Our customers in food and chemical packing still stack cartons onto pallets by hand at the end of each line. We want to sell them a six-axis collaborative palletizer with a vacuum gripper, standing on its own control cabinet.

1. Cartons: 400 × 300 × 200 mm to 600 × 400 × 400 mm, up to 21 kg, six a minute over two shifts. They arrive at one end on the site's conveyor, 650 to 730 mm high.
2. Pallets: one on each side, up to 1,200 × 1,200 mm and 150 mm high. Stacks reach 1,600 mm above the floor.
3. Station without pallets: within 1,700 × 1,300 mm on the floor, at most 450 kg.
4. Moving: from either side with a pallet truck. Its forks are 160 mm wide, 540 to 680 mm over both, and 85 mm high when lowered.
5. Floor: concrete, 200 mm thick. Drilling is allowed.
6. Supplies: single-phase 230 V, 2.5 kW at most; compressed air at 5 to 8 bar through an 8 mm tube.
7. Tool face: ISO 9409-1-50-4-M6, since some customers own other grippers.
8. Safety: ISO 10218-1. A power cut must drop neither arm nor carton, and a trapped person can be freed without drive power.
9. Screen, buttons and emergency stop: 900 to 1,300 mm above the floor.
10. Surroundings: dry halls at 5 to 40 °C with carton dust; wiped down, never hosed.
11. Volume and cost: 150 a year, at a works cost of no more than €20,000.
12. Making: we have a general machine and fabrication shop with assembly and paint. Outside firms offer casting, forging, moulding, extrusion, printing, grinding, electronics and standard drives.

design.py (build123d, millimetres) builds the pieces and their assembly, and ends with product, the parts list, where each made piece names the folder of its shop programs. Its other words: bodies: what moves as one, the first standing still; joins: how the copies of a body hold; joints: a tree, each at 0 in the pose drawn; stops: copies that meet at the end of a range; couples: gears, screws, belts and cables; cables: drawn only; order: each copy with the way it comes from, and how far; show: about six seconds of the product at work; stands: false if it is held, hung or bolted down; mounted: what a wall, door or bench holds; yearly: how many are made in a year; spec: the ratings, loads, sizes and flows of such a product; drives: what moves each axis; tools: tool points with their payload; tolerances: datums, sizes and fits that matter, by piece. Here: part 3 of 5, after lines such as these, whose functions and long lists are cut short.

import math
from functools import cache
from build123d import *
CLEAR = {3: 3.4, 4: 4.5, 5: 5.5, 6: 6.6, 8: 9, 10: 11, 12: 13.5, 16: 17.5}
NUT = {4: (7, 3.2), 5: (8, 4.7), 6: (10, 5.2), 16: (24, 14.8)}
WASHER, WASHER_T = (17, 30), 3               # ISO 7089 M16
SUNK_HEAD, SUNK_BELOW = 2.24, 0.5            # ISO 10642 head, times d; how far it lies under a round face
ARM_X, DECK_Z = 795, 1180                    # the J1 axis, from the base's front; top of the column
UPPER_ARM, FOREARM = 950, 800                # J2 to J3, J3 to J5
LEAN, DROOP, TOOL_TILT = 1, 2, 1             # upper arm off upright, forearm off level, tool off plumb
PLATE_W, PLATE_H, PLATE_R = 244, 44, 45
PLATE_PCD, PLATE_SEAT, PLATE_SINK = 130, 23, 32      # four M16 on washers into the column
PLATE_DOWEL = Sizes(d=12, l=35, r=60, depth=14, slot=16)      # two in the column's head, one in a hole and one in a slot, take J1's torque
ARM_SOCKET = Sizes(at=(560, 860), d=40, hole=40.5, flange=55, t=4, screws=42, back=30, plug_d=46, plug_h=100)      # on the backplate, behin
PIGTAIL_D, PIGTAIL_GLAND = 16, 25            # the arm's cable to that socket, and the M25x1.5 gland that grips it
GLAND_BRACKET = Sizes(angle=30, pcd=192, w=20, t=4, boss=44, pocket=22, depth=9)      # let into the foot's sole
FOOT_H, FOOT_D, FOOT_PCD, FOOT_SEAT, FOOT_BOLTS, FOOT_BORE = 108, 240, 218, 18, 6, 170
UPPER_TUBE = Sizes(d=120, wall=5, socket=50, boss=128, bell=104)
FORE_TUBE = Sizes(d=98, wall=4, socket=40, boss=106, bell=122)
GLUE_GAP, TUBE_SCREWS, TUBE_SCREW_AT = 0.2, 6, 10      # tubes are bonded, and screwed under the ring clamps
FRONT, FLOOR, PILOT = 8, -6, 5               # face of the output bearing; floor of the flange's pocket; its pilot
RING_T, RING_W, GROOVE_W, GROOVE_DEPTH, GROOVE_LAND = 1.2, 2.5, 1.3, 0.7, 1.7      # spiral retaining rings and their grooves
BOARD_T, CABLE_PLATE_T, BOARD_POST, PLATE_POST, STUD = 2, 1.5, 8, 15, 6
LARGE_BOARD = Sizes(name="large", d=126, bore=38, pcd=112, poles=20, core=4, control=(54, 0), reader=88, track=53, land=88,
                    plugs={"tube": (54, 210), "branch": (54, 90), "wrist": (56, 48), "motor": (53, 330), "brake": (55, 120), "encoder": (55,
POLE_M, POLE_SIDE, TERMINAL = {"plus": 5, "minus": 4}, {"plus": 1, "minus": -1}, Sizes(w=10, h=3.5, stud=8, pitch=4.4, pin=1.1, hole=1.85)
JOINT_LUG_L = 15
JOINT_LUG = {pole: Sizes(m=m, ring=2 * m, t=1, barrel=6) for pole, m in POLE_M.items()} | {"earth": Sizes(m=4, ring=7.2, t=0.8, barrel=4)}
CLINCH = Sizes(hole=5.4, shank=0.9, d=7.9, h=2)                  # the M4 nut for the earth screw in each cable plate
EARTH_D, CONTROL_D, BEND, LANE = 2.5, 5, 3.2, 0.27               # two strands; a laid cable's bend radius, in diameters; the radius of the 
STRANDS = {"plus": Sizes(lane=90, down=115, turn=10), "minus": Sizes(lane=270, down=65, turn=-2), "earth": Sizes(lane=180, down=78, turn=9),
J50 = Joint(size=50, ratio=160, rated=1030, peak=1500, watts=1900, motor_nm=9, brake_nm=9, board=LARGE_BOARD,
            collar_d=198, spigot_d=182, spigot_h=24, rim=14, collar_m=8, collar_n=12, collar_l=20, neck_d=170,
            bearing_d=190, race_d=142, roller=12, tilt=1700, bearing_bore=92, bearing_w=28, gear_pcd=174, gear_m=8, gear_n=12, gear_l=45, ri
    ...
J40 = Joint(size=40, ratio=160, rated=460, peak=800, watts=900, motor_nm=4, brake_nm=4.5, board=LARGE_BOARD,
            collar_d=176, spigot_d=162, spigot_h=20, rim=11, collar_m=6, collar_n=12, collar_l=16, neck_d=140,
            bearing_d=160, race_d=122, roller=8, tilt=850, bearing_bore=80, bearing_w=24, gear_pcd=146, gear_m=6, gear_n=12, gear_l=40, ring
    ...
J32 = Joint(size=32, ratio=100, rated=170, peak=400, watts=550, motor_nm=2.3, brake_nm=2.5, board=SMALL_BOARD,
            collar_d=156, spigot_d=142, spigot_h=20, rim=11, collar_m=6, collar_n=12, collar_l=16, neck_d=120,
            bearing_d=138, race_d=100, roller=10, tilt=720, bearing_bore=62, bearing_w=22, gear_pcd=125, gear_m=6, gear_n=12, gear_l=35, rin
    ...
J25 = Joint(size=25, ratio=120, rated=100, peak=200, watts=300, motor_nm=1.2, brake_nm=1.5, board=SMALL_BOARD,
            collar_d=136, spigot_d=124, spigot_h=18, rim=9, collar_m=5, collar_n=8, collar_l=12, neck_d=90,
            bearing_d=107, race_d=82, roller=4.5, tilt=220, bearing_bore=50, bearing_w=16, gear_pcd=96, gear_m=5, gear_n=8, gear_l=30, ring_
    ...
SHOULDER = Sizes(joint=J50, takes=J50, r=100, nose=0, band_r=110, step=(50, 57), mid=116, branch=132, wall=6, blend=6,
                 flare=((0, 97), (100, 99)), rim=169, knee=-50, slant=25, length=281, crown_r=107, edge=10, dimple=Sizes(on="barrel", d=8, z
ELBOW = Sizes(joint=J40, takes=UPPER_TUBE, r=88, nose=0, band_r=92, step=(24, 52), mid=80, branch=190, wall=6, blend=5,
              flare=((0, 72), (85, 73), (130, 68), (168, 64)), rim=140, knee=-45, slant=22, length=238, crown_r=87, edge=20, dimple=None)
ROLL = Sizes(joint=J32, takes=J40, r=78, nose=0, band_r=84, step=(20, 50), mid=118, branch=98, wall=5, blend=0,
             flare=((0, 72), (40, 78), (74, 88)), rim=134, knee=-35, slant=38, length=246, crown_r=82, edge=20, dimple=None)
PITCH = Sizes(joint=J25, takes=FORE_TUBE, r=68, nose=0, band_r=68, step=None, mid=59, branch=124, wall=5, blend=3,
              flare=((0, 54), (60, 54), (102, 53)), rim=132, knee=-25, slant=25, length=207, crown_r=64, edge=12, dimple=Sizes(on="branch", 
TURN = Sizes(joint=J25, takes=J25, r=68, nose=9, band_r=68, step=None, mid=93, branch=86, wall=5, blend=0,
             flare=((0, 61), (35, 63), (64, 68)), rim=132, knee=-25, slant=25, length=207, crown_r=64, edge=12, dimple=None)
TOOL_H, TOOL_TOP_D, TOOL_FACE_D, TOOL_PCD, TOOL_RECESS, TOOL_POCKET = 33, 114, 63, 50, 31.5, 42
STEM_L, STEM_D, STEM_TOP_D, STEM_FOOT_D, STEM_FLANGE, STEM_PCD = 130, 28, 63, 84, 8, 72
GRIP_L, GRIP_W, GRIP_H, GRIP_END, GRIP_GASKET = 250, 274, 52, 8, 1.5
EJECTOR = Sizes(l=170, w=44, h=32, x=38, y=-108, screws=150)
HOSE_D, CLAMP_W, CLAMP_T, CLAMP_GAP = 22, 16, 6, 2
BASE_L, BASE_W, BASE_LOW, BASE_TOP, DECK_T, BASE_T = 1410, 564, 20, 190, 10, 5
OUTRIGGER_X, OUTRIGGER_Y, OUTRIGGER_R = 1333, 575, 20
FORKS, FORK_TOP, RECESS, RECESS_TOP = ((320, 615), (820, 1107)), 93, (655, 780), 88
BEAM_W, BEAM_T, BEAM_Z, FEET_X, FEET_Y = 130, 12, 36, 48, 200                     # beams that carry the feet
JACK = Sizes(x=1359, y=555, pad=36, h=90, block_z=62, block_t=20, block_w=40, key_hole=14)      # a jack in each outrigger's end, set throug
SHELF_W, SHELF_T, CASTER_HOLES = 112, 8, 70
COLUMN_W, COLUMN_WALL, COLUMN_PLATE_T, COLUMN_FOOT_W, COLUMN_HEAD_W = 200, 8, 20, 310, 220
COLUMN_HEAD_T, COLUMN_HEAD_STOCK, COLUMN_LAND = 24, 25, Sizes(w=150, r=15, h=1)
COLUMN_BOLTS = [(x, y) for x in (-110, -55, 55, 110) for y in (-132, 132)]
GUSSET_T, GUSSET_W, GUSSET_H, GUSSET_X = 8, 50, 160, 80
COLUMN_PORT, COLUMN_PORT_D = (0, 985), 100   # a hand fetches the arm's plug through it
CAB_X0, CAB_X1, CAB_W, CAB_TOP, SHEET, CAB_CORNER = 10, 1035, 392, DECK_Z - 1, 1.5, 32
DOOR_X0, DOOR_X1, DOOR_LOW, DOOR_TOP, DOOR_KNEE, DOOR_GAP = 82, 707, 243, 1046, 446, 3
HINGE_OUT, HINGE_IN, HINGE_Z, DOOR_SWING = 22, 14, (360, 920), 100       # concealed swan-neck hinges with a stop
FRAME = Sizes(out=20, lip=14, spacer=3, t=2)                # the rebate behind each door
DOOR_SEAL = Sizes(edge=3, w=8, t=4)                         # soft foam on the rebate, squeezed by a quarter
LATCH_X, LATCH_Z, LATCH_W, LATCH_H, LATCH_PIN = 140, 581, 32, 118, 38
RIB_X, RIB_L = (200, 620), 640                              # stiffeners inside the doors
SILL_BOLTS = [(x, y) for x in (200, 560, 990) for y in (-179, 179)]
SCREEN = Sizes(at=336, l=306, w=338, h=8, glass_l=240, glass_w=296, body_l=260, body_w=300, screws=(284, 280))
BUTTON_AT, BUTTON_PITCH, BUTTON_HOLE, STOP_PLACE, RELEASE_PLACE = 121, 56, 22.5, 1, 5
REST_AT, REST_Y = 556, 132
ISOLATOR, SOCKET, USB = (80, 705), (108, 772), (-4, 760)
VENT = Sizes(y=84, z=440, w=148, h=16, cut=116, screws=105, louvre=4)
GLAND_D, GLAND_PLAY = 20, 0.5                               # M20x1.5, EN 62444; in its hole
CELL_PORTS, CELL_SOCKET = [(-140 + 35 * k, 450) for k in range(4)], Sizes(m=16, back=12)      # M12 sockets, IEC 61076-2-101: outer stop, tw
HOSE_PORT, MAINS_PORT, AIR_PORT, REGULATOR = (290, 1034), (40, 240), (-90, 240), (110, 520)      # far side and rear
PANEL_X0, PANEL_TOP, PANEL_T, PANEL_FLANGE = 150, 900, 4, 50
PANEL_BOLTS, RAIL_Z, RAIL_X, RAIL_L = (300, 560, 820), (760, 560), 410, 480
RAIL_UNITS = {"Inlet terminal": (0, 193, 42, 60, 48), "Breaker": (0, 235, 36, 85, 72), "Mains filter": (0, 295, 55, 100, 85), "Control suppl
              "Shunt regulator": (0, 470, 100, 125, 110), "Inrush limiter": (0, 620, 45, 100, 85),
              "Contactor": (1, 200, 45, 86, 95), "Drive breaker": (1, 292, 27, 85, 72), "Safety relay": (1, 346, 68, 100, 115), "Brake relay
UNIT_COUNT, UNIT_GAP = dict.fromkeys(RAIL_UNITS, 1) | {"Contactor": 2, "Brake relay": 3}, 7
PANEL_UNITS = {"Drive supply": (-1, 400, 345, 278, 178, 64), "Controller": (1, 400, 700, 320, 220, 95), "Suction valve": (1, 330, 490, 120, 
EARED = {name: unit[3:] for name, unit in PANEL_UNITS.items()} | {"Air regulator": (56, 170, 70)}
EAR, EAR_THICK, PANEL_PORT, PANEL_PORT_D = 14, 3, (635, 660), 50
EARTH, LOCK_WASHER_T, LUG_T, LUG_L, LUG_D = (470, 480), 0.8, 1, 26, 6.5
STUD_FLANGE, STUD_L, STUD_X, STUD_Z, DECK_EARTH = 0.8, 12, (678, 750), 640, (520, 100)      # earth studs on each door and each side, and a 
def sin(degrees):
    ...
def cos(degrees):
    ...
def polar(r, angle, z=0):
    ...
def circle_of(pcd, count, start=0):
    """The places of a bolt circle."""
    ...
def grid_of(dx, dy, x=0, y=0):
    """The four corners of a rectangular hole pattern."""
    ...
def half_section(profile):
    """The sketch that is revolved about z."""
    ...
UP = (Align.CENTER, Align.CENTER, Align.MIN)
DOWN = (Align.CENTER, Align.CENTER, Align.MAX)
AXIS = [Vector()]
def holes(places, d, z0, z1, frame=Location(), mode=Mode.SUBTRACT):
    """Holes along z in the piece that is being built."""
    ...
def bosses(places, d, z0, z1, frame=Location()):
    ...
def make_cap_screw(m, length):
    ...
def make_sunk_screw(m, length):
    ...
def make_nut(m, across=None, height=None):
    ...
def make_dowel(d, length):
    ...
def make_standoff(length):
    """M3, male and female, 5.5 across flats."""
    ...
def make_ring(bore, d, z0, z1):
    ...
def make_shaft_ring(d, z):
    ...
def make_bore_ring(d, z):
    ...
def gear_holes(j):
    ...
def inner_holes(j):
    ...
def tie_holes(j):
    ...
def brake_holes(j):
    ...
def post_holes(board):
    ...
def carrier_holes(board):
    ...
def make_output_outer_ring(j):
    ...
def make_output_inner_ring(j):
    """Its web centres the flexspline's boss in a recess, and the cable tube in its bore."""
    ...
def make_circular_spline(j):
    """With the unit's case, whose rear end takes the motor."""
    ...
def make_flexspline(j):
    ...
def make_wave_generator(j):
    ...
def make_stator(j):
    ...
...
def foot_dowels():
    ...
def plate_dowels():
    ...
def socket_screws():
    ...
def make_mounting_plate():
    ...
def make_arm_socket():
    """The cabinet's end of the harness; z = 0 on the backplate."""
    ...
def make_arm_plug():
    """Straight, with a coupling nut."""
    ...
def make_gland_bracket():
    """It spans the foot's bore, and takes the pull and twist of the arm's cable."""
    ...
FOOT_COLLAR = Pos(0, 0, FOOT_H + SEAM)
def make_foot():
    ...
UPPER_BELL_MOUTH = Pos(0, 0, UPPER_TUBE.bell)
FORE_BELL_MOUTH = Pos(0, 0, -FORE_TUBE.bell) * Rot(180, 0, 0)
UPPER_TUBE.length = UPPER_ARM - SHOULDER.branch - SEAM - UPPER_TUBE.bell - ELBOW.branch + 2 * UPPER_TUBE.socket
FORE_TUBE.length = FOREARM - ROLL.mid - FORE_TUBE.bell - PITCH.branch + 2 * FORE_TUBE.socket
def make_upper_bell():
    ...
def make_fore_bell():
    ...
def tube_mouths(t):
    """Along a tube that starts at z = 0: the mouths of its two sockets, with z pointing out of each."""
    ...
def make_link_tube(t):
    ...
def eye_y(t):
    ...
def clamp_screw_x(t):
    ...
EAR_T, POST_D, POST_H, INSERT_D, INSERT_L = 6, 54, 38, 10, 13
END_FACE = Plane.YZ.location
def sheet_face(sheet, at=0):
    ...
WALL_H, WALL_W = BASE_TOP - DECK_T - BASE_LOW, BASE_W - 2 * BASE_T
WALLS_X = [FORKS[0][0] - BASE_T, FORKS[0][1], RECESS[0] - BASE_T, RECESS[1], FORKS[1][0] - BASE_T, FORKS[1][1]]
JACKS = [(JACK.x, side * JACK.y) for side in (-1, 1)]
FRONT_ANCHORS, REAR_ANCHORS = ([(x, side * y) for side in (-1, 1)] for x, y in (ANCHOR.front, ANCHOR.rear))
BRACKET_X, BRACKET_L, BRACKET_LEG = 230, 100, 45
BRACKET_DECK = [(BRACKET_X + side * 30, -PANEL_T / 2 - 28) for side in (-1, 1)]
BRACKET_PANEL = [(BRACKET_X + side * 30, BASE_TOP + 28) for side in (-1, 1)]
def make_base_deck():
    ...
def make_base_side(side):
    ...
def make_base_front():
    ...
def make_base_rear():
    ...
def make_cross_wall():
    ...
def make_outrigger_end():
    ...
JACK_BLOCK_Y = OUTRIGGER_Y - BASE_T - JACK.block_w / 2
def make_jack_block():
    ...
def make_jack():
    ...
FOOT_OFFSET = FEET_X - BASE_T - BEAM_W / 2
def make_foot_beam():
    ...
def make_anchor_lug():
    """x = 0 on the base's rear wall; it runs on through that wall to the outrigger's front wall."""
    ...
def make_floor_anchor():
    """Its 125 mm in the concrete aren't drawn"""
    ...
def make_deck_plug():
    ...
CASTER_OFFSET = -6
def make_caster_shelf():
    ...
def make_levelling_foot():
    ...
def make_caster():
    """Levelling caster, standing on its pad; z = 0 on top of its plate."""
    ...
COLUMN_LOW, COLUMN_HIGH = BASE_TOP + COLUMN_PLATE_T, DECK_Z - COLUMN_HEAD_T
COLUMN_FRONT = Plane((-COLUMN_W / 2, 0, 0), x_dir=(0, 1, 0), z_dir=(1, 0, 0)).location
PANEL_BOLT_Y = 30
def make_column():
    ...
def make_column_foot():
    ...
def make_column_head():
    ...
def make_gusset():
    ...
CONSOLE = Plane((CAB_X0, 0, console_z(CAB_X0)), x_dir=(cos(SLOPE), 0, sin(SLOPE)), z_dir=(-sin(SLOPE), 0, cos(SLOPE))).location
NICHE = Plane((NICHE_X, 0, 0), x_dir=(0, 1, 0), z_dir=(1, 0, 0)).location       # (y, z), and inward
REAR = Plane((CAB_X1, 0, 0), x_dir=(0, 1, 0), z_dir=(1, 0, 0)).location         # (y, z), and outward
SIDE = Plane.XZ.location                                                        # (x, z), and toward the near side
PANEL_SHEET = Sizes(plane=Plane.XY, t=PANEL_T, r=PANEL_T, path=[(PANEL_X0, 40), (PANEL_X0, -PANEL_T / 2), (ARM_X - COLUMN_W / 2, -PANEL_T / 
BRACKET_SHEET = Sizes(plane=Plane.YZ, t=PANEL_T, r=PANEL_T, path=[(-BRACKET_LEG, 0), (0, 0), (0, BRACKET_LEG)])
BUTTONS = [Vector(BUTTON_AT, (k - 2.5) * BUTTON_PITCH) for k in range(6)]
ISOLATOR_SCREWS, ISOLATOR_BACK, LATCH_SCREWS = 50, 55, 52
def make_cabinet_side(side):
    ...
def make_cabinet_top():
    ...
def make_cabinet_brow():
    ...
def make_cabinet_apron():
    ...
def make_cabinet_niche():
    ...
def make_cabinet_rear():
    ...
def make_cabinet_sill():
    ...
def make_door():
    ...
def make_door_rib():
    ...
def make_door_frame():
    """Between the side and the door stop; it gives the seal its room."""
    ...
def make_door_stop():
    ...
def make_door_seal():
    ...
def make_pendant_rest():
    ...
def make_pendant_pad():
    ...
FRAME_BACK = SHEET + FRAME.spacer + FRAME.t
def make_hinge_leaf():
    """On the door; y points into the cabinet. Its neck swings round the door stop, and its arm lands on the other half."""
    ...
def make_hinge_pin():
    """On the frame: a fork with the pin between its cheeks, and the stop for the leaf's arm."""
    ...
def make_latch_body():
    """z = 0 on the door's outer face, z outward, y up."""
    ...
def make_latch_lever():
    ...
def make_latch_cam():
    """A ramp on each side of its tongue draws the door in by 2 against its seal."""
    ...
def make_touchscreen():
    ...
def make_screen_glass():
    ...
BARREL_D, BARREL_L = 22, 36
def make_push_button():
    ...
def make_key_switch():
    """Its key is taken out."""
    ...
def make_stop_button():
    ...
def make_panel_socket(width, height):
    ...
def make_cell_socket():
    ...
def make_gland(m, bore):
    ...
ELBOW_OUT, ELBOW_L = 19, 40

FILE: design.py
def make_hose_elbow():
    """M25 conduit elbow; its mouth points along x."""
    with BuildPart() as elbow:
        bosses(AXIS, 25, -12, 0)
        bosses(AXIS, 34, 0, 2 * ELBOW_OUT - 2)
        mouth = Plane((0, 0, ELBOW_OUT), z_dir=(1, 0, 0)).location
        bosses(AXIS, 30, 0, ELBOW_L, mouth)
        holes(AXIS, HOSE_D + 0.4, 0, ELBOW_L, mouth)
        holes(AXIS, 18, -12, ELBOW_OUT)
    return elbow.part


def make_isolator():
    with BuildPart() as switch:
        with BuildSketch():
            RectangleRounded(66, 66, 8)
        extrude(amount=34)
        chamfer(switch.edges().group_by(Axis.Z)[-1], 4)
        with BuildSketch(Plane.XY.offset(19)):      # the seam of its cover
            Rectangle(70, 70)
            RectangleRounded(64, 64, 7, mode=Mode.SUBTRACT)
        extrude(amount=1, mode=Mode.SUBTRACT)
        with Locations((0, 33, 25)):      # the slot for a padlock
            Box(20, 14, 6, mode=Mode.SUBTRACT)
        bosses(AXIS, 48, -ISOLATOR_BACK, 0)
        holes(grid_of(ISOLATOR_SCREWS, ISOLATOR_SCREWS), 4, 0, 10)
    return switch.part


def make_isolator_knob():
    with BuildPart() as knob:
        bosses(AXIS, 50, 34, 41)
        with BuildSketch(Plane.XY.offset(41)):
            SlotOverall(48, 14, rotation=90)
        extrude(amount=18)
    return knob.part


def make_vent_grille():
    v = VENT
    with BuildPart() as grille:
        Box(v.w, v.w, v.h, align=UP)
        chamfer(grille.edges().group_by(Axis.Z)[-1], 2)
        with BuildSketch(Plane.YZ):
            with GridLocations(12, 0, 11, 1):
                Polygon((3, v.h - v.louvre), (-5, v.h - v.louvre), (-8, v.h + 1), (1, v.h + 1), align=None)
        extrude(amount=v.w / 2 - 6, both=True, mode=Mode.SUBTRACT)
        holes(AXIS, v.cut, 0, v.h - v.louvre + 1)
        holes(grid_of(v.screws, v.screws), 4, 0, v.h - v.louvre - 0.8)
    return grille.part


def make_fan():
    with BuildPart() as fan:
        with BuildSketch():
            RectangleRounded(120, 120, 6)
            Circle(VENT.cut / 2, mode=Mode.SUBTRACT)
            Circle(24)
            with PolarLocations(40, 7):
                Rectangle(40, 12, rotation=15)
        extrude(amount=-38)
        holes(grid_of(VENT.screws, VENT.screws), CLEAR[4], -38, 0)
    return fan.part


# ================================================================ Backplate and what it carries
def panel_frame(side, x, z):
    """On the backplate's near (-1) or far (1) face: y up, z outward."""
    return Plane((x, side * PANEL_T / 2, z), x_dir=(-side, 0, 0), z_dir=(0, side, 0)).location


def ear_holes(name):
    length, height = EARED[name][:2]
    return grid_of(length + EAR, height - 20)


RAIL_HOLES = [Vector(side * (RAIL_L / 2 - 15), 0) for side in (-1, 1)]
ARM_SOCKET_AT = panel_frame(1, *ARM_SOCKET.at)


def make_backplate():
    with BuildPart() as plate:
        extrude(sheet_face(PANEL_SHEET, BASE_TOP), PANEL_TOP - BASE_TOP, dir=(0, 0, 1))
        with Locations((ARM_X, 0, BASE_TOP)):
            Box(COLUMN_FOOT_W + 20, 200, 45, align=UP, mode=Mode.SUBTRACT)
        holes([(PANEL_BOLT_Y, z) for z in PANEL_BOLTS], CLEAR[8], -PANEL_T, 0, Pos(ARM_X, 0, 0) * COLUMN_FRONT)
        holes([PANEL_PORT], PANEL_PORT_D, -PANEL_T, PANEL_T, SIDE)
        holes([EARTH], CLEAR[6], -PANEL_T, PANEL_T, SIDE)
        holes(AXIS, ARM_SOCKET.hole, -PANEL_T, 0, ARM_SOCKET_AT)
        holes(socket_screws(), 4, -PANEL_T, 0, ARM_SOCKET_AT)
        holes(BRACKET_PANEL, 4, -PANEL_T, PANEL_T, SIDE)
        for z in RAIL_Z:
            holes(RAIL_HOLES, 4, -PANEL_T, 0, panel_frame(-1, RAIL_X, z))
        for name, unit in PANEL_UNITS.items():
            holes(ear_holes(name), 4, -PANEL_T, 0, panel_frame(*unit[:3]))
    return plate.part


def make_backplate_bracket():
    with BuildPart() as bracket:
        extrude(sheet_face(BRACKET_SHEET), BRACKET_L / 2, both=True)
        holes([(x - BRACKET_X, y + PANEL_T / 2) for x, y in BRACKET_DECK], CLEAR[8], 0, PANEL_T)
        holes([(x - BRACKET_X, z - BASE_TOP) for x, z in BRACKET_PANEL], CLEAR[4], 0, PANEL_T, SIDE)
    return bracket.part


def make_grommet(hole, wall):
    """Its flange lies on z = 0, its lip behind the wall."""
    r = hole / 2
    with BuildPart() as grommet:
        revolve(half_section([(r - 3, 2), (r + 3, 2), (r + 3, 0), (r + 0.1, 0), (r + 0.1, -wall), (r + 1, -wall), (r - 1, -wall - 2), (r - 3, -wall - 2)]), Axis.Z)
    return grommet.part


def make_earth_stud():
    """ISO 13918, PT M6."""
    with BuildPart() as stud:
        bosses(AXIS, 7.5, 0, STUD_FLANGE)
        bosses(AXIS, 6, 0, STUD_L)
    return stud.part


def make_earth_lug():
    """A ring terminal for M6; its barrel points along x."""
    with BuildPart() as lug:
        with BuildSketch():
            Circle(6)
            Rectangle(LUG_L, 5, align=(Align.MIN, Align.CENTER))
            Circle(3.2, mode=Mode.SUBTRACT)
        extrude(amount=LUG_T)
        bosses([(0, LUG_D / 2 + 0.2)], LUG_D, LUG_L - 10, LUG_L, END_FACE)
        holes([(0, LUG_D / 2 + 0.2)], 4.2, LUG_L - 8, LUG_L, END_FACE)
    return lug.part


def barrel_z(lug):
    return lug.barrel / 2 + 0.2


def make_joint_lug(strand):
    """A ring terminal; its barrel points along x."""
    s = JOINT_LUG[strand]
    with BuildPart() as lug:
        with BuildSketch():
            Circle(s.ring / 2)
            Rectangle(JOINT_LUG_L, s.barrel - 1, align=(Align.MIN, Align.CENTER))
            Circle(s.m / 2 + 0.15, mode=Mode.SUBTRACT)
        extrude(amount=s.t)
        bosses([(0, barrel_z(s))], s.barrel, JOINT_LUG_L - 7, JOINT_LUG_L, END_FACE)
    return lug.part


def make_stud_terminal(m):
    """z = 0 on the board."""
    with BuildPart() as terminal:
        Box(TERMINAL.w, TERMINAL.w, TERMINAL.h, align=UP)
        with Locations(*TERMINAL_PINS):
            Box(TERMINAL.pin, TERMINAL.pin, BOARD_T + 0.5, align=DOWN)
        bosses(AXIS, m, TERMINAL.h, TERMINAL.h + TERMINAL.stud)
    return terminal.part


def make_clinch_nut():
    with BuildPart() as nut:
        bosses(AXIS, CLINCH.d, 0, CLINCH.h)
        bosses(AXIS, CLINCH.hole, -CLINCH.shank, 0)
        holes(AXIS, 4, -CLINCH.shank, CLINCH.h)
    return nut.part


def make_din_rail():
    """EN 60715, 35 x 7.5."""
    with BuildPart() as rail:
        with BuildSketch(Plane.YZ):
            half = [(13.5, 0), (13.5, 6.5), (17.5, 6.5), (17.5, 7.5), (12.5, 7.5), (12.5, 1)]
            Polygon(*half, *[(-y, z) for y, z in half[::-1]], align=None)
        extrude(amount=RAIL_L / 2, both=True)
        holes(RAIL_HOLES, CLEAR[4], 0, 1)
    return rail.part


@cache
def make_rail_unit(name):
    width, height, depth = RAIL_UNITS[name][2:]
    with BuildPart() as unit:
        with BuildSketch(Plane.YZ):
            half = [(17.5, 7.5), (17.5, 6.5), (15, 6.5), (15, 3), (height / 2, 3), (height / 2, depth - 16), (height / 2 - 16, depth - 16), (height / 2 - 16, depth)]
            Polygon(*half, *[(-y, z) for y, z in half[::-1]], align=None)
        extrude(amount=width / 2, both=True)
        poles = max(2, int(width // 14))
        with Locations((0, 0, depth - 16)):
            with GridLocations(width / poles, height - 16, poles, 2):
                Box(6, 6, 5, align=DOWN, mode=Mode.SUBTRACT)
    return unit.part


def make_panel_unit(name):
    length, height, depth = EARED[name]
    with BuildPart() as unit:
        Box(length, height, depth, align=UP)
        chamfer(unit.edges().group_by(Axis.Z)[-1], 3)
        Box(length + 2 * EAR, height, EAR_THICK, align=UP)
        holes(ear_holes(name), CLEAR[4], 0, EAR_THICK)
        if name == "Air regulator":
            bosses([(0, height / 4)], 42, depth, depth + 18)
        else:
            with Locations((0, 0, depth)):
                with GridLocations(12, 0, int(length // 24), 1):
                    Box(4, height / 2, 2, align=DOWN, mode=Mode.SUBTRACT)
    return unit.part


# ================================================================ Where everything stands
# Each joint has a frame for its case and one for its output.
HOUSING = {1: SHOULDER, 2: SHOULDER, 3: ELBOW, 4: ROLL, 5: PITCH, 6: TURN}
CASE, OUT = {}, {}
PLATE_AT = Pos(ARM_X, 0, DECK_Z)
FOOT_AT = PLATE_AT * Pos(0, 0, PLATE_H)
GLAND_BRACKET_AT = FOOT_AT * Pos(0, 0, GLAND_BRACKET.depth - GLAND_BRACKET.t) * Rot(0, 0, GLAND_BRACKET.angle)
CASE[1] = OUT[1] = FOOT_AT * FOOT_COLLAR
OUT[2] = CASE[1] * socket_frame(SHOULDER)
CASE[2] = OUT[2] * Rot(0, 0, 180 + LEAN)
CASE[3] = CASE[2] * Pos(0, UPPER_ARM, SHOULDER.mid - ELBOW.mid) * Rot(0, 0, 180)
OUT[3] = CASE[3] * Rot(0, 0, DROOP - LEAN - 90)
CASE[4] = OUT[4] = OUT[3] * socket_frame(ROLL).inverse()
CASE[5] = OUT[4] * Pos(0, 0, ROLL.mid - FOREARM) * Rot(90, 0, 0) * Pos(0, 0, -PITCH.mid)
OUT[5] = CASE[5] * Rot(0, 0, 90 + DROOP + TOOL_TILT)
CASE[6] = OUT[5] * socket_frame(TURN).inverse()
OUT[6] = CASE[6] * Rot(0, 0, 180)
UPPER_BELL_AT = CASE[2] * socket_frame(SHOULDER)
UPPER_TUBE_AT = UPPER_BELL_AT * UPPER_BELL_MOUTH * Pos(0, 0, -UPPER_TUBE.socket)
FORE_TUBE_AT = OUT[4] * FORE_BELL_MOUTH * Pos(0, 0, -FORE_TUBE.socket)
STEM_AT = OUT[6] * Pos(0, 0, -TOOL_H)
GRIPPER_AT = STEM_AT * Pos(0, 0, -STEM_L)
EJECTOR_AT = GRIPPER_AT * Pos(EJECTOR.x, EJECTOR.y, 0)
GRIPPER_ENDS = [GRIPPER_AT * Rot(0, 0, turn) * Pos(GRIP_L / 2, 0, 0) * END_FACE for turn in (0, 180)]
FLIP = Rot(180, 0, 0)


def clamp_frames(t, start, turns):
    """Over the screws at both ends of a tube."""
    return [start * Pos(0, 0, z) * Rot(0, 0, turn) for z, turn in zip((t.socket - TUBE_SCREW_AT, t.length - t.socket + TUBE_SCREW_AT), turns)]


UPPER_CLAMPS = clamp_frames(UPPER_TUBE, UPPER_TUBE_AT, (-125, -125))
FORE_CLAMPS = clamp_frames(FORE_TUBE, FORE_TUBE_AT, (-125, -90))
CLAMP_SCREWS = [frame * Rot(-90, 0, 0) * Pos(side * clamp_screw_x(t), 0, 0) for t, frames in ((UPPER_TUBE, UPPER_CLAMPS), (FORE_TUBE, FORE_CLAMPS)) for frame in frames for side in (-1, 1)]
KNOB_AT = FORE_CLAMPS[1] * Pos(0, eye_y(FORE_TUBE) + POST_H, 0) * Rot(-90, 0, 0)
TUBE_SCREW_PLACES = [start * mouth * p for t, start in ((UPPER_TUBE, UPPER_TUBE_AT), (FORE_TUBE, FORE_TUBE_AT)) for mouth in tube_mouths(t) for p in tube_screw_places(t, t.boss - 2 * SUNK_BELOW)]
COLUMN_AT = Pos(ARM_X, 0, 0)
BEAMS = [Pos(BASE_T + BEAM_W / 2, 0, BEAM_Z), Pos(BASE_L - BASE_T - BEAM_W / 2, 0, BEAM_Z) * Rot(0, 0, 180)]
FEET = [beam * Pos(FOOT_OFFSET, side * FEET_Y, -BEAM_Z) for beam in BEAMS for side in (-1, 1)]
SHELVES = [Pos(sum(RECESS) / 2, side * (WALL_W - SHELF_W) / 2, RECESS_TOP) * Rot(0, 0, 90 + 90 * side) for side in (-1, 1)]
CASTERS = [shelf * Pos(0, CASTER_OFFSET, 0) for shelf in SHELVES]
JACK_BLOCKS = [Pos((OUTRIGGER_X + BASE_L) / 2, side * JACK_BLOCK_Y, JACK.block_z + JACK.block_t * (side < 0)) * Rot(90 - 90 * side, 0, 0) for side in (-1, 1)]
DOOR_MID = (DOOR_LOW + DOOR_TOP) / 2 - 55


def on_doors(x, z, inside=0):
    """On both doors, near and far, with y into the cabinet."""
    return [Pos(x, side * (CAB_W / 2 - inside), z) * Rot(90 + 90 * side, 0, 0) for side in (-1, 1)]


def behind_doors(inside):
    return [Pos(0, side * (CAB_W / 2 - inside), 0) for side in (-1, 1)]


HINGES = [on_doors(DOOR_X1 + HINGE_OUT, z, HINGE_IN)[k] for k in (0, 1) for z in HINGE_Z]
# Both levers hang down from their pivots; both cams point to the front.
LATCHES = [Pos(LATCH_X, side * CAB_W / 2, LATCH_Z) * Rot(0, 0, 90 + 90 * side) * SIDE for side in (-1, 1)]
CAMS = [latch * Pos(0, LATCH_PIN, 0) * Rot(0, 0, 180 * k) for k, latch in enumerate(LATCHES)]
ANCHORS = [Pos(x, y, 0) for x, y in FRONT_ANCHORS + REAR_ANCHORS]
SCREEN_AT = CONSOLE * Pos(SCREEN.at, 0, 0)
BUTTON_PLACES = [CONSOLE * Pos(p) for p in BUTTONS]
ISOLATOR_AT, SOCKET_AT, USB_AT, VENT_AT = (NICHE * Pos(y, z, 0) * Rot(0, 180, 0) for y, z in (ISOLATOR, SOCKET, USB, (VENT.y, VENT.z)))
GLANDS = [REAR * Pos(y, z, 0) for y, z in (MAINS_PORT, AIR_PORT)]
CELL_SOCKETS = [REAR * Pos(y, z, 0) for y, z in CELL_PORTS]
NUTTED = [*BUTTON_PLACES, SOCKET_AT, USB_AT]
HOSE_ELBOW_AT = Plane((HOSE_PORT[0], CAB_W / 2, HOSE_PORT[1]), x_dir=(cos(38), 0, sin(38)), z_dir=(0, 1, 0)).location
EARTH_AT = panel_frame(-1, *EARTH)
# Near door, near side, far door, far side, then deck and backplate; the first lug points down on doors and sides, along x on deck and backplate.
STUDS = [on_doors(x, STUD_Z, SHEET)[k] * Rot(-90, 0, 0) * Rot(0, 0, 90 - 180 * k) for k in (0, 1) for x in STUD_X]
EARTH_POINTS, LUG_COUNTS = [stud * Pos(0, 0, STUD_FLANGE) for stud in STUDS] + [Pos(*DECK_EARTH, BASE_TOP), EARTH_AT], (1, 2, 1, 2, 1, 2)
LUGS = [[p * Pos(0, 0, LOCK_WASHER_T + k * LUG_T) * Rot(0, 0, 180 * k) for k in range(count)] for p, count in zip(EARTH_POINTS, LUG_COUNTS)]
EARTH_NUTS = [lugs[-1] * Pos(0, 0, LUG_T) for lugs in LUGS[:len(STUDS)]] + [EARTH_AT * Pos(0, 0, -PANEL_T) * FLIP]
RAILS = [panel_frame(-1, RAIL_X, z) for z in RAIL_Z]
UNIT_AT = {**{name: panel_frame(-1, unit[1], RAIL_Z[unit[0]]) for name, unit in RAIL_UNITS.items()}, **{name: panel_frame(*unit[:3]) for name, unit in PANEL_UNITS.items()}}
UNIT_AT["Air regulator"] = REAR * Pos(*REGULATOR)


def heads_up(places, z, frame=Location()):
    return [frame * Pos(Vector(p).X, Vector(p).Y, z) for p in places]


def heads_down(places, z, frame=Location()):
    return [p * FLIP for p in heads_up(places, z, frame)]


def sunk(places):
    return [p * Pos(0, 0, -SUNK_BELOW) for p in places]


def each(piece, places):
    return [place * piece for place in places]


def joints_of(j):
    """The joints that have this size of unit or of board."""
    return [k for k, h in HOUSING.items() if j in (h.joint, h.joint.board)]


def in_case(j, piece, places=(Location(),)):
    return [CASE[k] * place * piece for k in joints_of(j) for place in places]


def on_output(j, piece, places=(Location(),), but=None):
    return [OUT[k] * place * piece for k in joints_of(j) if k != but for place in places]


def stacked(b, piece, level):
    return [CASE[k] * Pos(0, 0, getattr(HOUSING[k].joint, level)) * piece for k in joints_of(b)]


def posts(level, rise=BOARD_T, pattern=post_holes):
    return [p for k, h in HOUSING.items() for p in heads_up(pattern(h.joint.board), getattr(h.joint, level) + rise, CASE[k])]


def rotor_bearings(j):
    return heads_up(AXIS, j.z_bearing) + heads_up(AXIS, j.z_rear_bearing)


def carrier_screws(j):
    return heads_up(carrier_holes(j.board), j.z_shelf)


def unit_at(name, copy=0):
    return UNIT_AT[name] * Pos(copy * (RAIL_UNITS[name][2] + UNIT_GAP), 0, 0) if copy else UNIT_AT[name]


def side_by_side(name):
    return [unit_at(name, copy) for copy in range(UNIT_COUNT[name])]


def way_down(k, side, strand):
    """Where a strand leaves joint k's board: into the cable tube, or past the edge toward the branch. J3's wrist outlet lies across the board, so its poles change lanes."""
    j = HOUSING[k].joint
    if side == "branch":
        return polar(j.pass_r, STRANDS[strand].down)
    return polar(LANE * j.tube_bore, j.board.plugs["tube"][1] + STRANDS[strand].lane * (-1 if k == 3 else 1))


def joint_lug(k, side, strand):
    """Each lug points at its strand's way down; of two on an earth screw, the tube side's lies on top."""
    j = HOUSING[k].joint
    if strand == "earth":
        at = earth_place(j.board) + Vector(0, 0, j.z_cable_plate + CABLE_PLATE_T + JOINT_LUG[strand].t * (side == "tube"))
    else:
        at = pole_place(j.board, side, strand).position + Vector(0, 0, j.z_board + TERMINAL.h)
    aim = way_down(k, side, strand) - at
    return Pos(at) * Rot(0, 0, math.degrees(math.atan2(aim.Y, aim.X)))


# Joint and side of each end of the harness, and those of them that lie on stud terminals
HARNESS_ENDS = [(k, side) for k in HOUSING for side in ("branch", "tube")][:-1]
STUD_ENDS = HARNESS_ENDS[:HARNESS_ENDS.index((3, "tube"))]
EARTH_LUGS = [CASE[k] * joint_lug(k, side, "earth") for k, side in HARNESS_ENDS]


def terminals(pole):
    return [CASE[k] * Pos(0, 0, HOUSING[k].joint.z_board) * pole_place(LARGE_BOARD, side, pole) for k, side in HARNESS_ENDS if k in joints_of(LARGE_BOARD)]


def pole_lugs(pole):
    return [CASE[k] * joint_lug(k, side, pole) for k, side in STUD_ENDS]


def pole_nuts(pole):
    """J3's second pair of studs is spare."""
    return [lug * Pos(0, 0, JOINT_LUG[pole].t) for lug in pole_lugs(pole)] + [terminals(pole)[-1] * Pos(0, 0, TERMINAL.h)]


if __name__ == "__main__":
    assembly = Compound(children=[
        # Base
        make_base_deck(),  # Base deck-1
        make_base_side(-1),  # Near base side-1
        make_base_side(1),  # Far base side-1
        make_base_front(),  # Base front-1
        Pos(BASE_L - BASE_T, 0, 0) * make_base_rear(),  # Base rear-1
        *each(make_cross_wall(), [Pos(x, 0, 0) for x in WALLS_X]),  # Cross wall
        *each(make_outrigger_end(), [Pos((OUTRIGGER_X + BASE_L) / 2, side * (OUTRIGGER_Y - BASE_T / 2), BASE_LOW) for side in (-1, 1)]),  # Outrigger end
        *each(make_jack_block(), JACK_BLOCKS),  # Jack block
        *each(make_jack(), heads_up(JACKS, 0)),  # Outrigger jack
        *each(make_foot_beam(), BEAMS),  # Foot beam
        *each(make_caster_shelf(), SHELVES),  # Caster shelf
        *each(make_levelling_foot(), FEET),  # Levelling foot
        *each(make_nut(16), [p * Pos(0, 0, BEAM_Z - NUT[16][1]) for p in FEET]),  # Foot nut
        *each(make_anchor_lug(), [Pos(BASE_L, y, BEAM_Z) for x, y in REAR_ANCHORS]),  # Anchor lug
        *each(make_floor_anchor(), ANCHORS),  # Floor anchor
        *each(make_nut(16), [p * Pos(0, 0, z) for z in (BEAM_Z - NUT[16][1], BEAM_Z + BEAM_T + WASHER_T) for p in ANCHORS]),  # Anchor nut
        *each(make_ring(*WASHER, 0, WASHER_T), [p * Pos(0, 0, BEAM_Z + BEAM_T) for p in ANCHORS]),  # Anchor washer
        *each(make_deck_plug(), heads_up(FRONT_ANCHORS, BASE_TOP)),  # Deck plug
        *each(make_caster(), CASTERS),  # Levelling caster
        *each(make_cap_screw(8, 16), [p for c in CASTERS for p in heads_down(grid_of(CASTER_HOLES, CASTER_HOLES), -5, c)]),  # Caster screw
        # Column
        COLUMN_AT * make_column(),  # Column-1
        COLUMN_AT * Pos(0, 0, BASE_TOP) * make_column_foot(),  # Column foot-1
        COLUMN_AT * Pos(0, 0, COLUMN_HIGH) * make_column_head(),  # Column head-1
        *each(make_gusset(), [COLUMN_AT * Rot(0, 0, turn) * Pos(side * GUSSET_X, COLUMN_W / 2, COLUMN_LOW) for turn in (0, 180) for side in (-1, 1)]),  # Gusset
        *each(make_cap_screw(16, 50), heads_up(COLUMN_BOLTS, COLUMN_LOW, COLUMN_AT)),  # Column screw
        *each(make_nut(16), heads_down(COLUMN_BOLTS, BASE_TOP - DECK_T, COLUMN_AT)),  # Column nut
        # Backplate
        make_backplate(),  # Backplate-1
        Pos(BRACKET_X, -PANEL_T / 2, BASE_TOP) * make_backplate_bracket(),  # Backplate bracket-1
        *each(make_cap_screw(8, 12), heads_down([(PANEL_BOLT_Y, z) for z in PANEL_BOLTS], -PANEL_T, COLUMN_AT * COLUMN_FRONT) + heads_up(BRACKET_DECK, BASE_TOP + PANEL_T)),  # Backplate screw
        *each(make_cap_screw(4, 8), heads_up(BRACKET_PANEL, 1.5 * PANEL_T, SIDE)),  # Bracket screw
        *each(make_earth_stud(), STUDS),  # Earth stud
        *each(make_ring(6.4, 11, 0, LOCK_WASHER_T), EARTH_POINTS),  # Earth lock washer
        *each(make_earth_lug(), sum(LUGS, [])),  # Earth lug
        *each(make_nut(6), EARTH_NUTS),  # Earth nut
        *each(make_cap_screw(6, 16), [lugs[-1] * Pos(0, 0, LUG_T) for lugs in LUGS[len(STUDS):]]),  # Earth screw
        panel_frame(-1, *PANEL_PORT) * make_grommet(PANEL_PORT_D, PANEL_T),  # Backplate grommet-1
        COLUMN_AT * COLUMN_FRONT * Pos(*COLUMN_PORT, 0) * FLIP * make_grommet(COLUMN_PORT_D, COLUMN_WALL),  # Column grommet-1
        *each(make_din_rail(), RAILS),  # DIN rail
        *each(make_cap_screw(4, 6), [p for rail in RAILS for p in heads_up(RAIL_HOLES, 1, rail)]),  # Rail screw
        UNIT_AT["Inlet terminal"] * make_rail_unit("Inlet terminal"),  # Inlet terminal-1
        UNIT_AT["Breaker"] * make_rail_unit("Breaker"),  # Breaker-1
        UNIT_AT["Mains filter"] * make_rail_unit("Mains filter"),  # Mains filter-1
        UNIT_AT["Control supply"] * make_rail_unit("Control supply"),  # Control supply-1
        UNIT_AT["Shunt regulator"] * make_rail_unit("Shunt regulator"),  # Shunt regulator-1
        UNIT_AT["Inrush limiter"] * make_rail_unit("Inrush limiter"),  # Inrush limiter-1
        UNIT_AT["Drive breaker"] * make_rail_unit("Drive breaker"),  # Drive breaker-1
        UNIT_AT["Safety relay"] * make_rail_unit("Safety relay"),  # Safety relay-1
        UNIT_AT["Terminal block"] * make_rail_unit("Terminal block"),  # Terminal block-1
        *each(make_rail_unit("Contactor"), side_by_side("Contactor")),  # Contactor
        *each(make_rail_unit("Brake relay"), side_by_side("Brake relay")),  # Brake relay
        UNIT_AT["Drive supply"] * make_panel_unit("Drive supply"),  # Drive supply-1
        UNIT_AT["Controller"] * make_panel_unit("Controller"),  # Controller-1
        UNIT_AT["Air regulator"] * make_panel_unit("Air regulator"),  # Air regulator-1
        UNIT_AT["Suction valve"] * make_panel_unit("Suction valve"),  # Suction valve-1
        UNIT_AT["Buffer battery"] * make_panel_unit("Buffer battery"),  # Buffer battery-1
        *each(make_cap_screw(4, 8), [p for name in PANEL_UNITS for p in heads_up(ear_holes(name), EAR_THICK, UNIT_AT[name])]),  # Unit screw
        ARM_SOCKET_AT * make_arm_socket(),  # Arm socket-1
        *each(make_cap_screw(4, 8), heads_up(socket_screws(), ARM_SOCKET.t, ARM_SOCKET_AT)),  # Socket screw
        ARM_SOCKET_AT * make_arm_plug(),  # Arm plug-1
        # Cabinet
        make_cabinet_side(-1),  # Near cabinet side-1
        make_cabinet_side(1),  # Far cabinet side-1
        make_cabinet_top(),  # Cabinet top-1
        make_cabinet_brow(),  # Cabinet brow-1
        make_cabinet_apron(),  # Cabinet apron-1
        make_cabinet_niche(),  # Cabinet niche-1
        make_cabinet_rear(),  # Cabinet rear-1
        make_cabinet_sill(),  # Cabinet sill-1
        *each(make_cap_screw(8, 20), heads_down(SILL_BOLTS, BASE_TOP - DECK_T)),  # Sill screw

        *each(make_cap_screw(4, 10), heads_up(ear_holes("Air regulator"), EAR_THICK, UNIT_AT["Air regulator"])),  # Regulator screw
        *each(make_nut(4), heads_down(ear_holes("Air regulator"), -SHEET, UNIT_AT["Air regulator"])),  # Regulator nut
        *each(make_door_frame(), behind_doors(SHEET + FRAME.spacer / 2)),  # Door frame
        *each(make_door_stop(), behind_doors(FRAME_BACK - FRAME.t / 2)),  # Door stop
        *each(make_door_seal(), behind_doors(SHEET + FRAME.spacer - DOOR_SEAL.t / 2)),  # Door seal
        *each(make_pendant_rest(), [CONSOLE * Pos(REST_AT, side * REST_Y, 0) for side in (-1, 1)]),  # Pendant rest
        CONSOLE * Pos(REST_AT, 0, 0) * make_pendant_pad(),  # Pendant pad-1
        *each(make_door(), [Pos(0, side * (CAB_W - SHEET) / 2, 0) for side in (-1, 1)]),  # Door
        *each(make_door_rib(), [on_doors(x, DOOR_MID, SHEET)[k] for k in (0, 1) for x in RIB_X]),  # Door rib
        *each(make_hinge_leaf(), HINGES),  # Hinge leaf
        *each(make_hinge_pin(), HINGES),  # Hinge pin
        *each(make_latch_body(), LATCHES),  # Latch body
        *each(make_latch_lever(), [p * Pos(0, LATCH_PIN, 0) for p in LATCHES]),  # Latch lever
        *each(make_latch_cam(), CAMS),  # Latch cam
        *each(make_cap_screw(4, 6), [p for latch in LATCHES for p in heads_down([(0, -LATCH_SCREWS), (0, LATCH_SCREWS)], -SHEET, latch)]),  # Latch screw with thread lock
        SCREEN_AT * make_touchscreen(),  # Touchscreen-1
        SCREEN_AT * make_screen_glass(),  # Screen glass-1
        *each(make_cap_screw(4, 8), heads_down(grid_of(*SCREEN.screws), -SHEET, SCREEN_AT)),  # Screen screw
        *each(make_push_button(), [p for k, p in enumerate(BUTTON_PLACES) if k not in (STOP_PLACE, RELEASE_PLACE)]),  # Push button
        BUTTON_PLACES[RELEASE_PLACE] * make_key_switch(),  # Release key switch-1
        BUTTON_PLACES[STOP_PLACE] * make_stop_button(),  # Emergency stop button-1
        SOCKET_AT * make_panel_socket(40, 40),  # Network socket-1
        USB_AT * make_panel_socket(52, 26),  # USB socket-1
        *each(make_cell_socket(), CELL_SOCKETS),  # Cell socket
        *each(make_nut(CELL_SOCKET.m, 19, 4), [p * Pos(0, 0, -SHEET) * FLIP for p in CELL_SOCKETS]),  # Cell socket nut
        *each(make_gland(GLAND_D, 12), GLANDS),  # Gland
        *each(make_nut(BARREL_D, 27, 5), [p * Pos(0, 0, -SHEET) * FLIP for p in NUTTED]),  # Panel nut
        *each(make_nut(GLAND_D, 24, 5), [p * Pos(0, 0, -SHEET) * FLIP for p in GLANDS]),  # Gland nut
        HOSE_ELBOW_AT * make_hose_elbow(),  # Hose elbow-1
        HOSE_ELBOW_AT * Pos(0, 0, -SHEET) * FLIP * make_nut(25, 32, 5),  # Elbow nut-1
        ISOLATOR_AT * make_isolator(),  # Isolator switch-1
        ISOLATOR_AT * make_isolator_knob(),  # Isolator knob-1
        *each(make_cap_screw(4, 8), heads_down(grid_of(ISOLATOR_SCREWS, ISOLATOR_SCREWS), -SHEET, ISOLATOR_AT)),  # Isolator screw
        VENT_AT * make_vent_grille(),  # Vent grille-1
        VENT_AT * Pos(0, 0, -SHEET) * make_fan(),  # Fan-1
        *each(make_cap_screw(4, 50), heads_down(grid_of(VENT.screws, VENT.screws), -SHEET - 38, VENT_AT)),  # Fan screw
        # Links
        PLATE_AT * make_mounting_plate(),  # Mounting plate-1
        *each(make_dowel(PLATE_DOWEL.d, PLATE_DOWEL.l), heads_up(plate_dowels(), -COLUMN_HEAD_T, PLATE_AT)),  # Plate dowel
        *each(make_ring(*WASHER, 0, WASHER_T), heads_up(plate_bolts(), PLATE_SEAT, PLATE_AT)),  # Plate washer
        *each(make_cap_screw(16, 45), heads_up(plate_bolts(), PLATE_SEAT + WASHER_T, PLATE_AT)),  # Plate screw
        *each(make_dowel(8, 20), heads_up(foot_dowels(), PLATE_H - 12, PLATE_AT)),  # Foot dowel
        FOOT_AT * make_foot(),  # Arm foot-1
        GLAND_BRACKET_AT * make_gland_bracket(),  # Gland bracket-1
        *each(make_cap_screw(4, 12), heads_down(circle_of(GLAND_BRACKET.pcd, 2), 0, GLAND_BRACKET_AT)),  # Gland bracket screw
        GLAND_BRACKET_AT * Pos(0, 0, GLAND_BRACKET.t) * make_gland(PIGTAIL_GLAND, PIGTAIL_D),  # Arm gland-1
        GLAND_BRACKET_AT * FLIP * make_nut(PIGTAIL_GLAND, 30, 4),  # Arm gland nut-1
        *each(make_cap_screw(10, 40), heads_up(foot_bolts(), FOOT_SEAT, FOOT_AT)),  # Foot screw
        *in_case(J50, make_housing(SHOULDER)),  # Shoulder housing
        CASE[3] * make_housing(ELBOW),  # Elbow housing-1
        CASE[4] * make_housing(ROLL),  # Forearm roll housing-1
        CASE[5] * make_housing(PITCH),  # Wrist pitch housing-1
        CASE[6] * make_housing(TURN),  # Wrist roll housing-1
        UPPER_BELL_AT * make_upper_bell(),  # Upper arm bell-1
        *each(make_sunk_screw(J50.collar_m, J50.collar_l), [UPPER_BELL_AT * p for p in sunk(collar_places(J50))]),  # Bell screw
        UPPER_BELL_AT * make_joint_band(J50),  # Bell band-1
        UPPER_TUBE_AT * make_link_tube(UPPER_TUBE),  # Upper arm tube-1
        OUT[4] * make_fore_bell(),  # Forearm bell-1
        FORE_TUBE_AT * make_link_tube(FORE_TUBE),  # Forearm tube-1
        *each(make_sunk_screw(4, 8), TUBE_SCREW_PLACES),  # Tube screw
        # Joints of size 50
        *in_case(J50, make_output_outer_ring(J50)),  # Output bearing outer 50
        *in_case(J50, make_circular_spline(J50)),  # Circular spline 50
        *in_case(J50, make_wave_generator(J50)),  # Wave generator 50
        *in_case(J50, make_motor_case(J50)),  # Motor case 50
        *in_case(J50, make_stator(J50)),  # Motor stator 50
        *in_case(J50, make_magnet_rotor(J50)),  # Motor rotor 50
        *in_case(J50, make_rotor_shaft(J50)),  # Rotor shaft 50
        *in_case(J50, make_tube_seal(J50)),  # Tube seal 50
        *in_case(J50, make_shaft_seal(J50)),  # Shaft seal 50
        *in_case(J50, make_wave_spring(J50)),  # Wave spring 50
        *in_case(J50, make_bearing_plate(J50)),  # Bearing plate 50
        *in_case(J50, make_brake_body(J50)),  # Brake 50
        *in_case(J50, make_brake_disc(J50)),  # Brake disc 50
        *in_case(J50, make_motor_encoder_ring(J50)),  # Motor encoder ring 50
        *in_case(J50, make_output_seal(J50)),  # Output seal 50
        *in_case(J50, make_rotor_race(J50, True), rotor_bearings(J50)),  # Rotor bearing outer 50
        *in_case(J50, make_rotor_race(J50, False), rotor_bearings(J50)),  # Rotor bearing inner 50
        *on_output(J50, make_output_inner_ring(J50)),  # Output bearing inner 50
        *on_output(J50, make_flexspline(J50)),  # Flexspline 50
        *on_output(J50, make_cable_tube(J50)),  # Cable tube 50
        *on_output(J50, make_output_encoder_ring(J50)),  # Output encoder ring 50
        *on_output(J50, make_output_flange(J50)),  # Output flange 50
        *on_output(J50, make_joint_band(J50)),  # Joint band 50
        *in_case(J50, make_cap_screw(J50.gear_m, J50.gear_l), heads_down(gear_holes(J50), FRONT + J50.gear_m + 0.5)),  # Gear screw 50
        *in_case(J50, make_cap_screw(J50.tie_m, J50.tie_l), heads_up(tie_holes(J50), J50.z_carrier)),  # Tie screw 50
        *in_case(J50, make_cap_screw(J50.brake_m, J50.brake_l), heads_up(brake_holes(J50), J50.z_brake)),  # Brake screw 50
        *on_output(J50, make_cap_screw(J50.inner_m, J50.inner_l), heads_down(inner_holes(J50), FLOOR)),  # Flange screw 50
        *on_output(J50, make_sunk_screw(J50.collar_m, J50.collar_l), sunk(collar_places(J50))),  # Collar screw 50
        *in_case(J50, make_shaft_ring(J50.seat_d, J50.z_teeth - RING_T)),  # Cam ring 50
        *in_case(J50, make_shaft_ring(J50.journal, J50.z_floor)),  # Shaft ring 50
        *in_case(J50, make_bore_ring(J50.rotor_bearing_d, J50.z_rear_bearing - RING_T)),  # Bore ring 50
        *in_case(J50, make_tube_race(J50, True), heads_up(AXIS, J50.z_shelf)),  # Tube bearing outer 50
        *on_output(J50, make_tube_race(J50, False), heads_up(AXIS, J50.z_shelf)),  # Tube bearing inner 50
        *in_case(J50, make_board_carrier(J50)),  # Board carrier 50
        *in_case(J50, make_cap_screw(4, J50.carrier_l), carrier_screws(J50)),  # Carrier screw 50
        *in_case(J50, make_standoff(J50.cap_post), heads_up(post_holes(J50.board), J50.z_cable_plate + CABLE_PLATE_T)),  # Cap post 50
        *in_case(J50, make_cap_seal(SHOULDER)),  # Cap seal 50
        *in_case(J50, make_cap(SHOULDER)),  # Cap 50
        # Joints of size 40
        *in_case(J40, make_output_outer_ring(J40)),  # Output bearing outer 40
        *in_case(J40, make_circular_spline(J40)),  # Circular spline 40
        *in_case(J40, make_wave_generator(J40)),  # Wave generator 40
        *in_case(J40, make_motor_case(J40)),  # Motor case 40
        *in_case(J40, make_stator(J40)),  # Motor stator 40
        *in_case(J40, make_magnet_rotor(J40)),  # Motor rotor 40
        *in_case(J40, make_rotor_shaft(J40)),  # Rotor shaft 40
        *in_case(J40, make_tube_seal(J40)),  # Tube seal 40
        *in_case(J40, make_shaft_seal(J40)),  # Shaft seal 40
        *in_case(J40, make_wave_spring(J40)),  # Wave spring 40
        *in_case(J40, make_bearing_plate(J40)),  # Bearing plate 40
        *in_case(J40, make_brake_body(J40)),  # Brake 40
        *in_case(J40, make_brake_disc(J40)),  # Brake disc 40
        *in_case(J40, make_motor_encoder_ring(J40)),  # Motor encoder ring 40
        *in_case(J40, make_output_seal(J40)),  # Output seal 40
        *in_case(J40, make_rotor_race(J40, True), rotor_bearings(J40)),  # Rotor bearing outer 40
        *in_case(J40, make_rotor_race(J40, False), rotor_bearings(J40)),  # Rotor bearing inner 40
        *on_output(J40, make_output_inner_ring(J40)),  # Output bearing inner 40
        *on_output(J40, make_flexspline(J40)),  # Flexspline 40
        *on_output(J40, make_cable_tube(J40)),  # Cable tube 40
        *on_output(J40, make_output_encoder_ring(J40)),  # Output encoder ring 40
        *on_output(J40, make_output_flange(J40)),  # Output flange 40
        *on_output(J40, make_joint_band(J40)),  # Joint band 40
        *in_case(J40, make_cap_screw(J40.gear_m, J40.gear_l), heads_down(gear_holes(J40), FRONT + J40.gear_m + 0.5)),  # Gear screw 40
        *in_case(J40, make_cap_screw(J40.tie_m, J40.tie_l), heads_up(tie_holes(J40), J40.z_carrier)),  # Tie screw 40
        *in_case(J40, make_cap_screw(J40.brake_m, J40.brake_l), heads_up(brake_holes(J40), J40.z_brake)),  # Brake screw 40
        *on_output(J40, make_cap_screw(J40.inner_m, J40.inner_l), heads_down(inner_holes(J40), FLOOR)),  # Flange screw 40
        *on_output(J40, make_sunk_screw(J40.collar_m, J40.collar_l), sunk(collar_places(J40))),  # Collar screw 40
        *in_case(J40, make_shaft_ring(J40.seat_d, J40.z_teeth - RING_T)),  # Cam ring 40
        *in_case(J40, make_shaft_ring(J40.journal, J40.z_floor)),  # Shaft ring 40
        *in_case(J40, make_bore_ring(J40.rotor_bearing_d, J40.z_rear_bearing - RING_T)),  # Bore ring 40
        *in_case(J40, make_tube_race(J40, True), heads_up(AXIS, J40.z_shelf)),  # Tube bearing outer 40
        *on_output(J40, make_tube_race(J40, False), heads_up(AXIS, J40.z_shelf)),  # Tube bearing inner 40
        *in_case(J40, make_board_carrier(J40)),  # Board carrier 40
        *in_case(J40, make_cap_screw(4, J40.carrier_l), carrier_screws(J40)),  # Carrier screw 40
        *in_case(J40, make_standoff(J40.cap_post), heads_up(post_holes(J40.board), J40.z_cable_plate + CABLE_PLATE_T)),  # Cap post 40
        *in_case(J40, make_cap_seal(ELBOW)),  # Cap seal 40
        *in_case(J40, make_cap(ELBOW)),  # Cap 40
        # Joints of size 32
        *in_case(J32, make_output_outer_ring(J32)),  # Output bearing outer 32
        *in_case(J32, make_circular_spline(J32)),  # Circular spline 32
        *in_case(J32, make_wave_generator(J32)),  # Wave generator 32
        *in_case(J32, make_motor_case(J32)),  # Motor case 32
        *in_case(J32, make_stator(J32)),  # Motor stator 32
        *in_case(J32, make_magnet_rotor(J32)),  # Motor rotor 32
        *in_case(J32, make_rotor_shaft(J32)),  # Rotor shaft 32
        *in_case(J32, make_tube_seal(J32)),  # Tube seal 32
        *in_case(J32, make_shaft_seal(J32)),  # Shaft seal 32
        *in_case(J32, make_wave_spring(J32)),  # Wave spring 32
        *in_case(J32, make_bearing_plate(J32)),  # Bearing plate 32
        *in_case(J32, make_brake_body(J32)),  # Brake 32
        *in_case(J32, make_brake_disc(J32)),  # Brake disc 32
        *in_case(J32, make_motor_encoder_ring(J32)),  # Motor encoder ring 32
        *in_case(J32, make_output_seal(J32)),  # Output seal 32
        *in_case(J32, make_rotor_race(J32, True), rotor_bearings(J32)),  # Rotor bearing outer 32
        *in_case(J32, make_rotor_race(J32, False), rotor_bearings(J32)),  # Rotor bearing inner 32
        *on_output(J32, make_output_inner_ring(J32)),  # Output bearing inner 32
        *on_output(J32, make_flexspline(J32)),  # Flexspline 32
        *on_output(J32, make_cable_tube(J32)),  # Cable tube 32
        *on_output(J32, make_output_encoder_ring(J32)),  # Output encoder ring 32
        *on_output(J32, make_output_flange(J32)),  # Output flange 32
        *on_output(J32, make_joint_band(J32)),  # Joint band 32
        *in_case(J32, make_cap_screw(J32.gear_m, J32.gear_l), heads_down(gear_holes(J32), FRONT + J32.gear_m + 0.5)),  # Gear screw 32
        *in_case(J32, make_cap_screw(J32.tie_m, J32.tie_l), heads_up(tie_holes(J32), J32.z_carrier)),  # Tie screw 32
        *in_case(J32, make_cap_screw(J32.brake_m, J32.brake_l), heads_up(brake_holes(J32), J32.z_brake)),  # Brake screw 32
        *on_output(J32, make_cap_screw(J32.inner_m, J32.inner_l), heads_down(inner_holes(J32), FLOOR)),  # Flange screw 32
        *on_output(J32, make_sunk_screw(J32.collar_m, J32.collar_l), sunk(collar_places(J32))),  # Collar screw 32
        *in_case(J32, make_shaft_ring(J32.seat_d, J32.z_teeth - RING_T)),  # Cam ring 32
        *in_case(J32, make_shaft_ring(J32.journal, J32.z_floor)),  # Shaft ring 32
        *in_case(J32, make_bore_ring(J32.rotor_bearing_d, J32.z_rear_bearing - RING_T)),  # Bore ring 32
        *in_case(J32, make_tube_race(J32, True), heads_up(AXIS, J32.z_shelf)),  # Tube bearing outer 32
        *on_output(J32, make_tube_race(J32, False), heads_up(AXIS, J32.z_shelf)),  # Tube bearing inner 32
        *in_case(J32, make_board_carrier(J32)),  # Board carrier 32
        *in_case(J32, make_cap_screw(4, J32.carrier_l), carrier_screws(J32)),  # Carrier screw 32
        *in_case(J32, make_standoff(J32.cap_post), heads_up(post_holes(J32.board), J32.z_cable_plate + CABLE_PLATE_T)),  # Cap post 32
        *in_case(J32, make_cap_seal(ROLL)),  # Cap seal 32
        *in_case(J32, make_cap(ROLL)),  # Cap 32
        # Joints of size 25
        *in_case(J25, make_output_outer_ring(J25)),  # Output bearing outer 25
        *in_case(J25, make_circular_spline(J25)),  # Circular spline 25
        *in_case(J25, make_wave_generator(J25)),  # Wave generator 25
        *in_case(J25, make_motor_case(J25)),  # Motor case 25
        *in_case(J25, make_stator(J25)),  # Motor stator 25
        *in_case(J25, make_magnet_rotor(J25)),  # Motor rotor 25
        *in_case(J25, make_rotor_shaft(J25)),  # Rotor shaft 25
        *in_case(J25, make_tube_seal(J25)),  # Tube seal 25
        *in_case(J25, make_shaft_seal(J25)),  # Shaft seal 25
        *in_case(J25, make_wave_spring(J25)),  # Wave spring 25
        *in_case(J25, make_bearing_plate(J25)),  # Bearing plate 25
        *in_case(J25, make_brake_body(J25)),  # Brake 25
        *in_case(J25, make_brake_disc(J25)),  # Brake disc 25
        *in_case(J25, make_motor_encoder_ring(J25)),  # Motor encoder ring 25
        *in_case(J25, make_output_seal(J25)),  # Output seal 25
        *in_case(J25, make_rotor_race(J25, True), rotor_bearings(J25)),  # Rotor bearing outer 25
        *in_case(J25, make_rotor_race(J25, False), rotor_bearings(J25)),  # Rotor bearing inner 25
        *on_output(J25, make_output_inner_ring(J25)),  # Output bearing inner 25
        *on_output(J25, make_flexspline(J25)),  # Flexspline 25
        *on_output(J25, make_cable_tube(J25)),  # Cable tube 25
        *on_output(J25, make_output_encoder_ring(J25)),  # Output encoder ring 25
        *on_output(J25, make_output_flange(J25), but=6),  # Output flange 25
        *on_output(J25, make_joint_band(J25), but=6),  # Joint band 25
        *in_case(J25, make_cap_screw(J25.gear_m, J25.gear_l), heads_down(gear_holes(J25), FRONT + J25.gear_m + 0.5)),  # Gear screw 25
        *in_case(J25, make_cap_screw(J25.tie_m, J25.tie_l), heads_up(tie_holes(J25), J25.z_carrier)),  # Tie screw 25
        *in_case(J25, make_cap_screw(J25.brake_m, J25.brake_l), heads_up(brake_holes(J25), J25.z_brake)),  # Brake screw 25
        *on_output(J25, make_cap_screw(J25.inner_m, J25.inner_l), heads_down(inner_holes(J25), FLOOR), but=6),  # Flange screw 25
        *on_output(J25, make_sunk_screw(J25.collar_m, J25.collar_l), sunk(collar_places(J25)), but=6),  # Collar screw 25
        *in_case(J25, make_shaft_ring(J25.seat_d, J25.z_teeth - RING_T)),  # Cam ring 25
        *in_case(J25, make_shaft_ring(J25.journal, J25.z_floor)),  # Shaft ring 25
        *in_case(J25, make_bore_ring(J25.rotor_bearing_d, J25.z_rear_bearing - RING_T)),  # Bore ring 25
        *in_case(J25, make_tube_race(J25, True), heads_up(AXIS, J25.z_shelf)),  # Tube bearing outer 25
        *on_output(J25, make_tube_race(J25, False), heads_up(AXIS, J25.z_shelf)),  # Tube bearing inner 25
        *in_case(J25, make_board_carrier(J25)),  # Board carrier 25
        *in_case(J25, make_cap_screw(4, J25.carrier_l), carrier_screws(J25)),  # Carrier screw 25
        *in_case(J25, make_standoff(J25.cap_post), heads_up(post_holes(J25.board), J25.z_cable_plate + CABLE_PLATE_T)),  # Cap post 25
        *in_case(J25, make_cap_seal(PITCH)),  # Cap seal 25
        *in_case(J25, make_cap(PITCH)),  # Cap 25
        # Boards
        *stacked(LARGE_BOARD, make_encoder_reader(LARGE_BOARD), "z_reader"),  # Encoder reader large
        *stacked(LARGE_BOARD, make_drive_board(LARGE_BOARD), "z_board"),  # Drive board large
        *stacked(LARGE_BOARD, make_cable_plate(LARGE_BOARD), "z_cable_plate"),  # Cable plate large
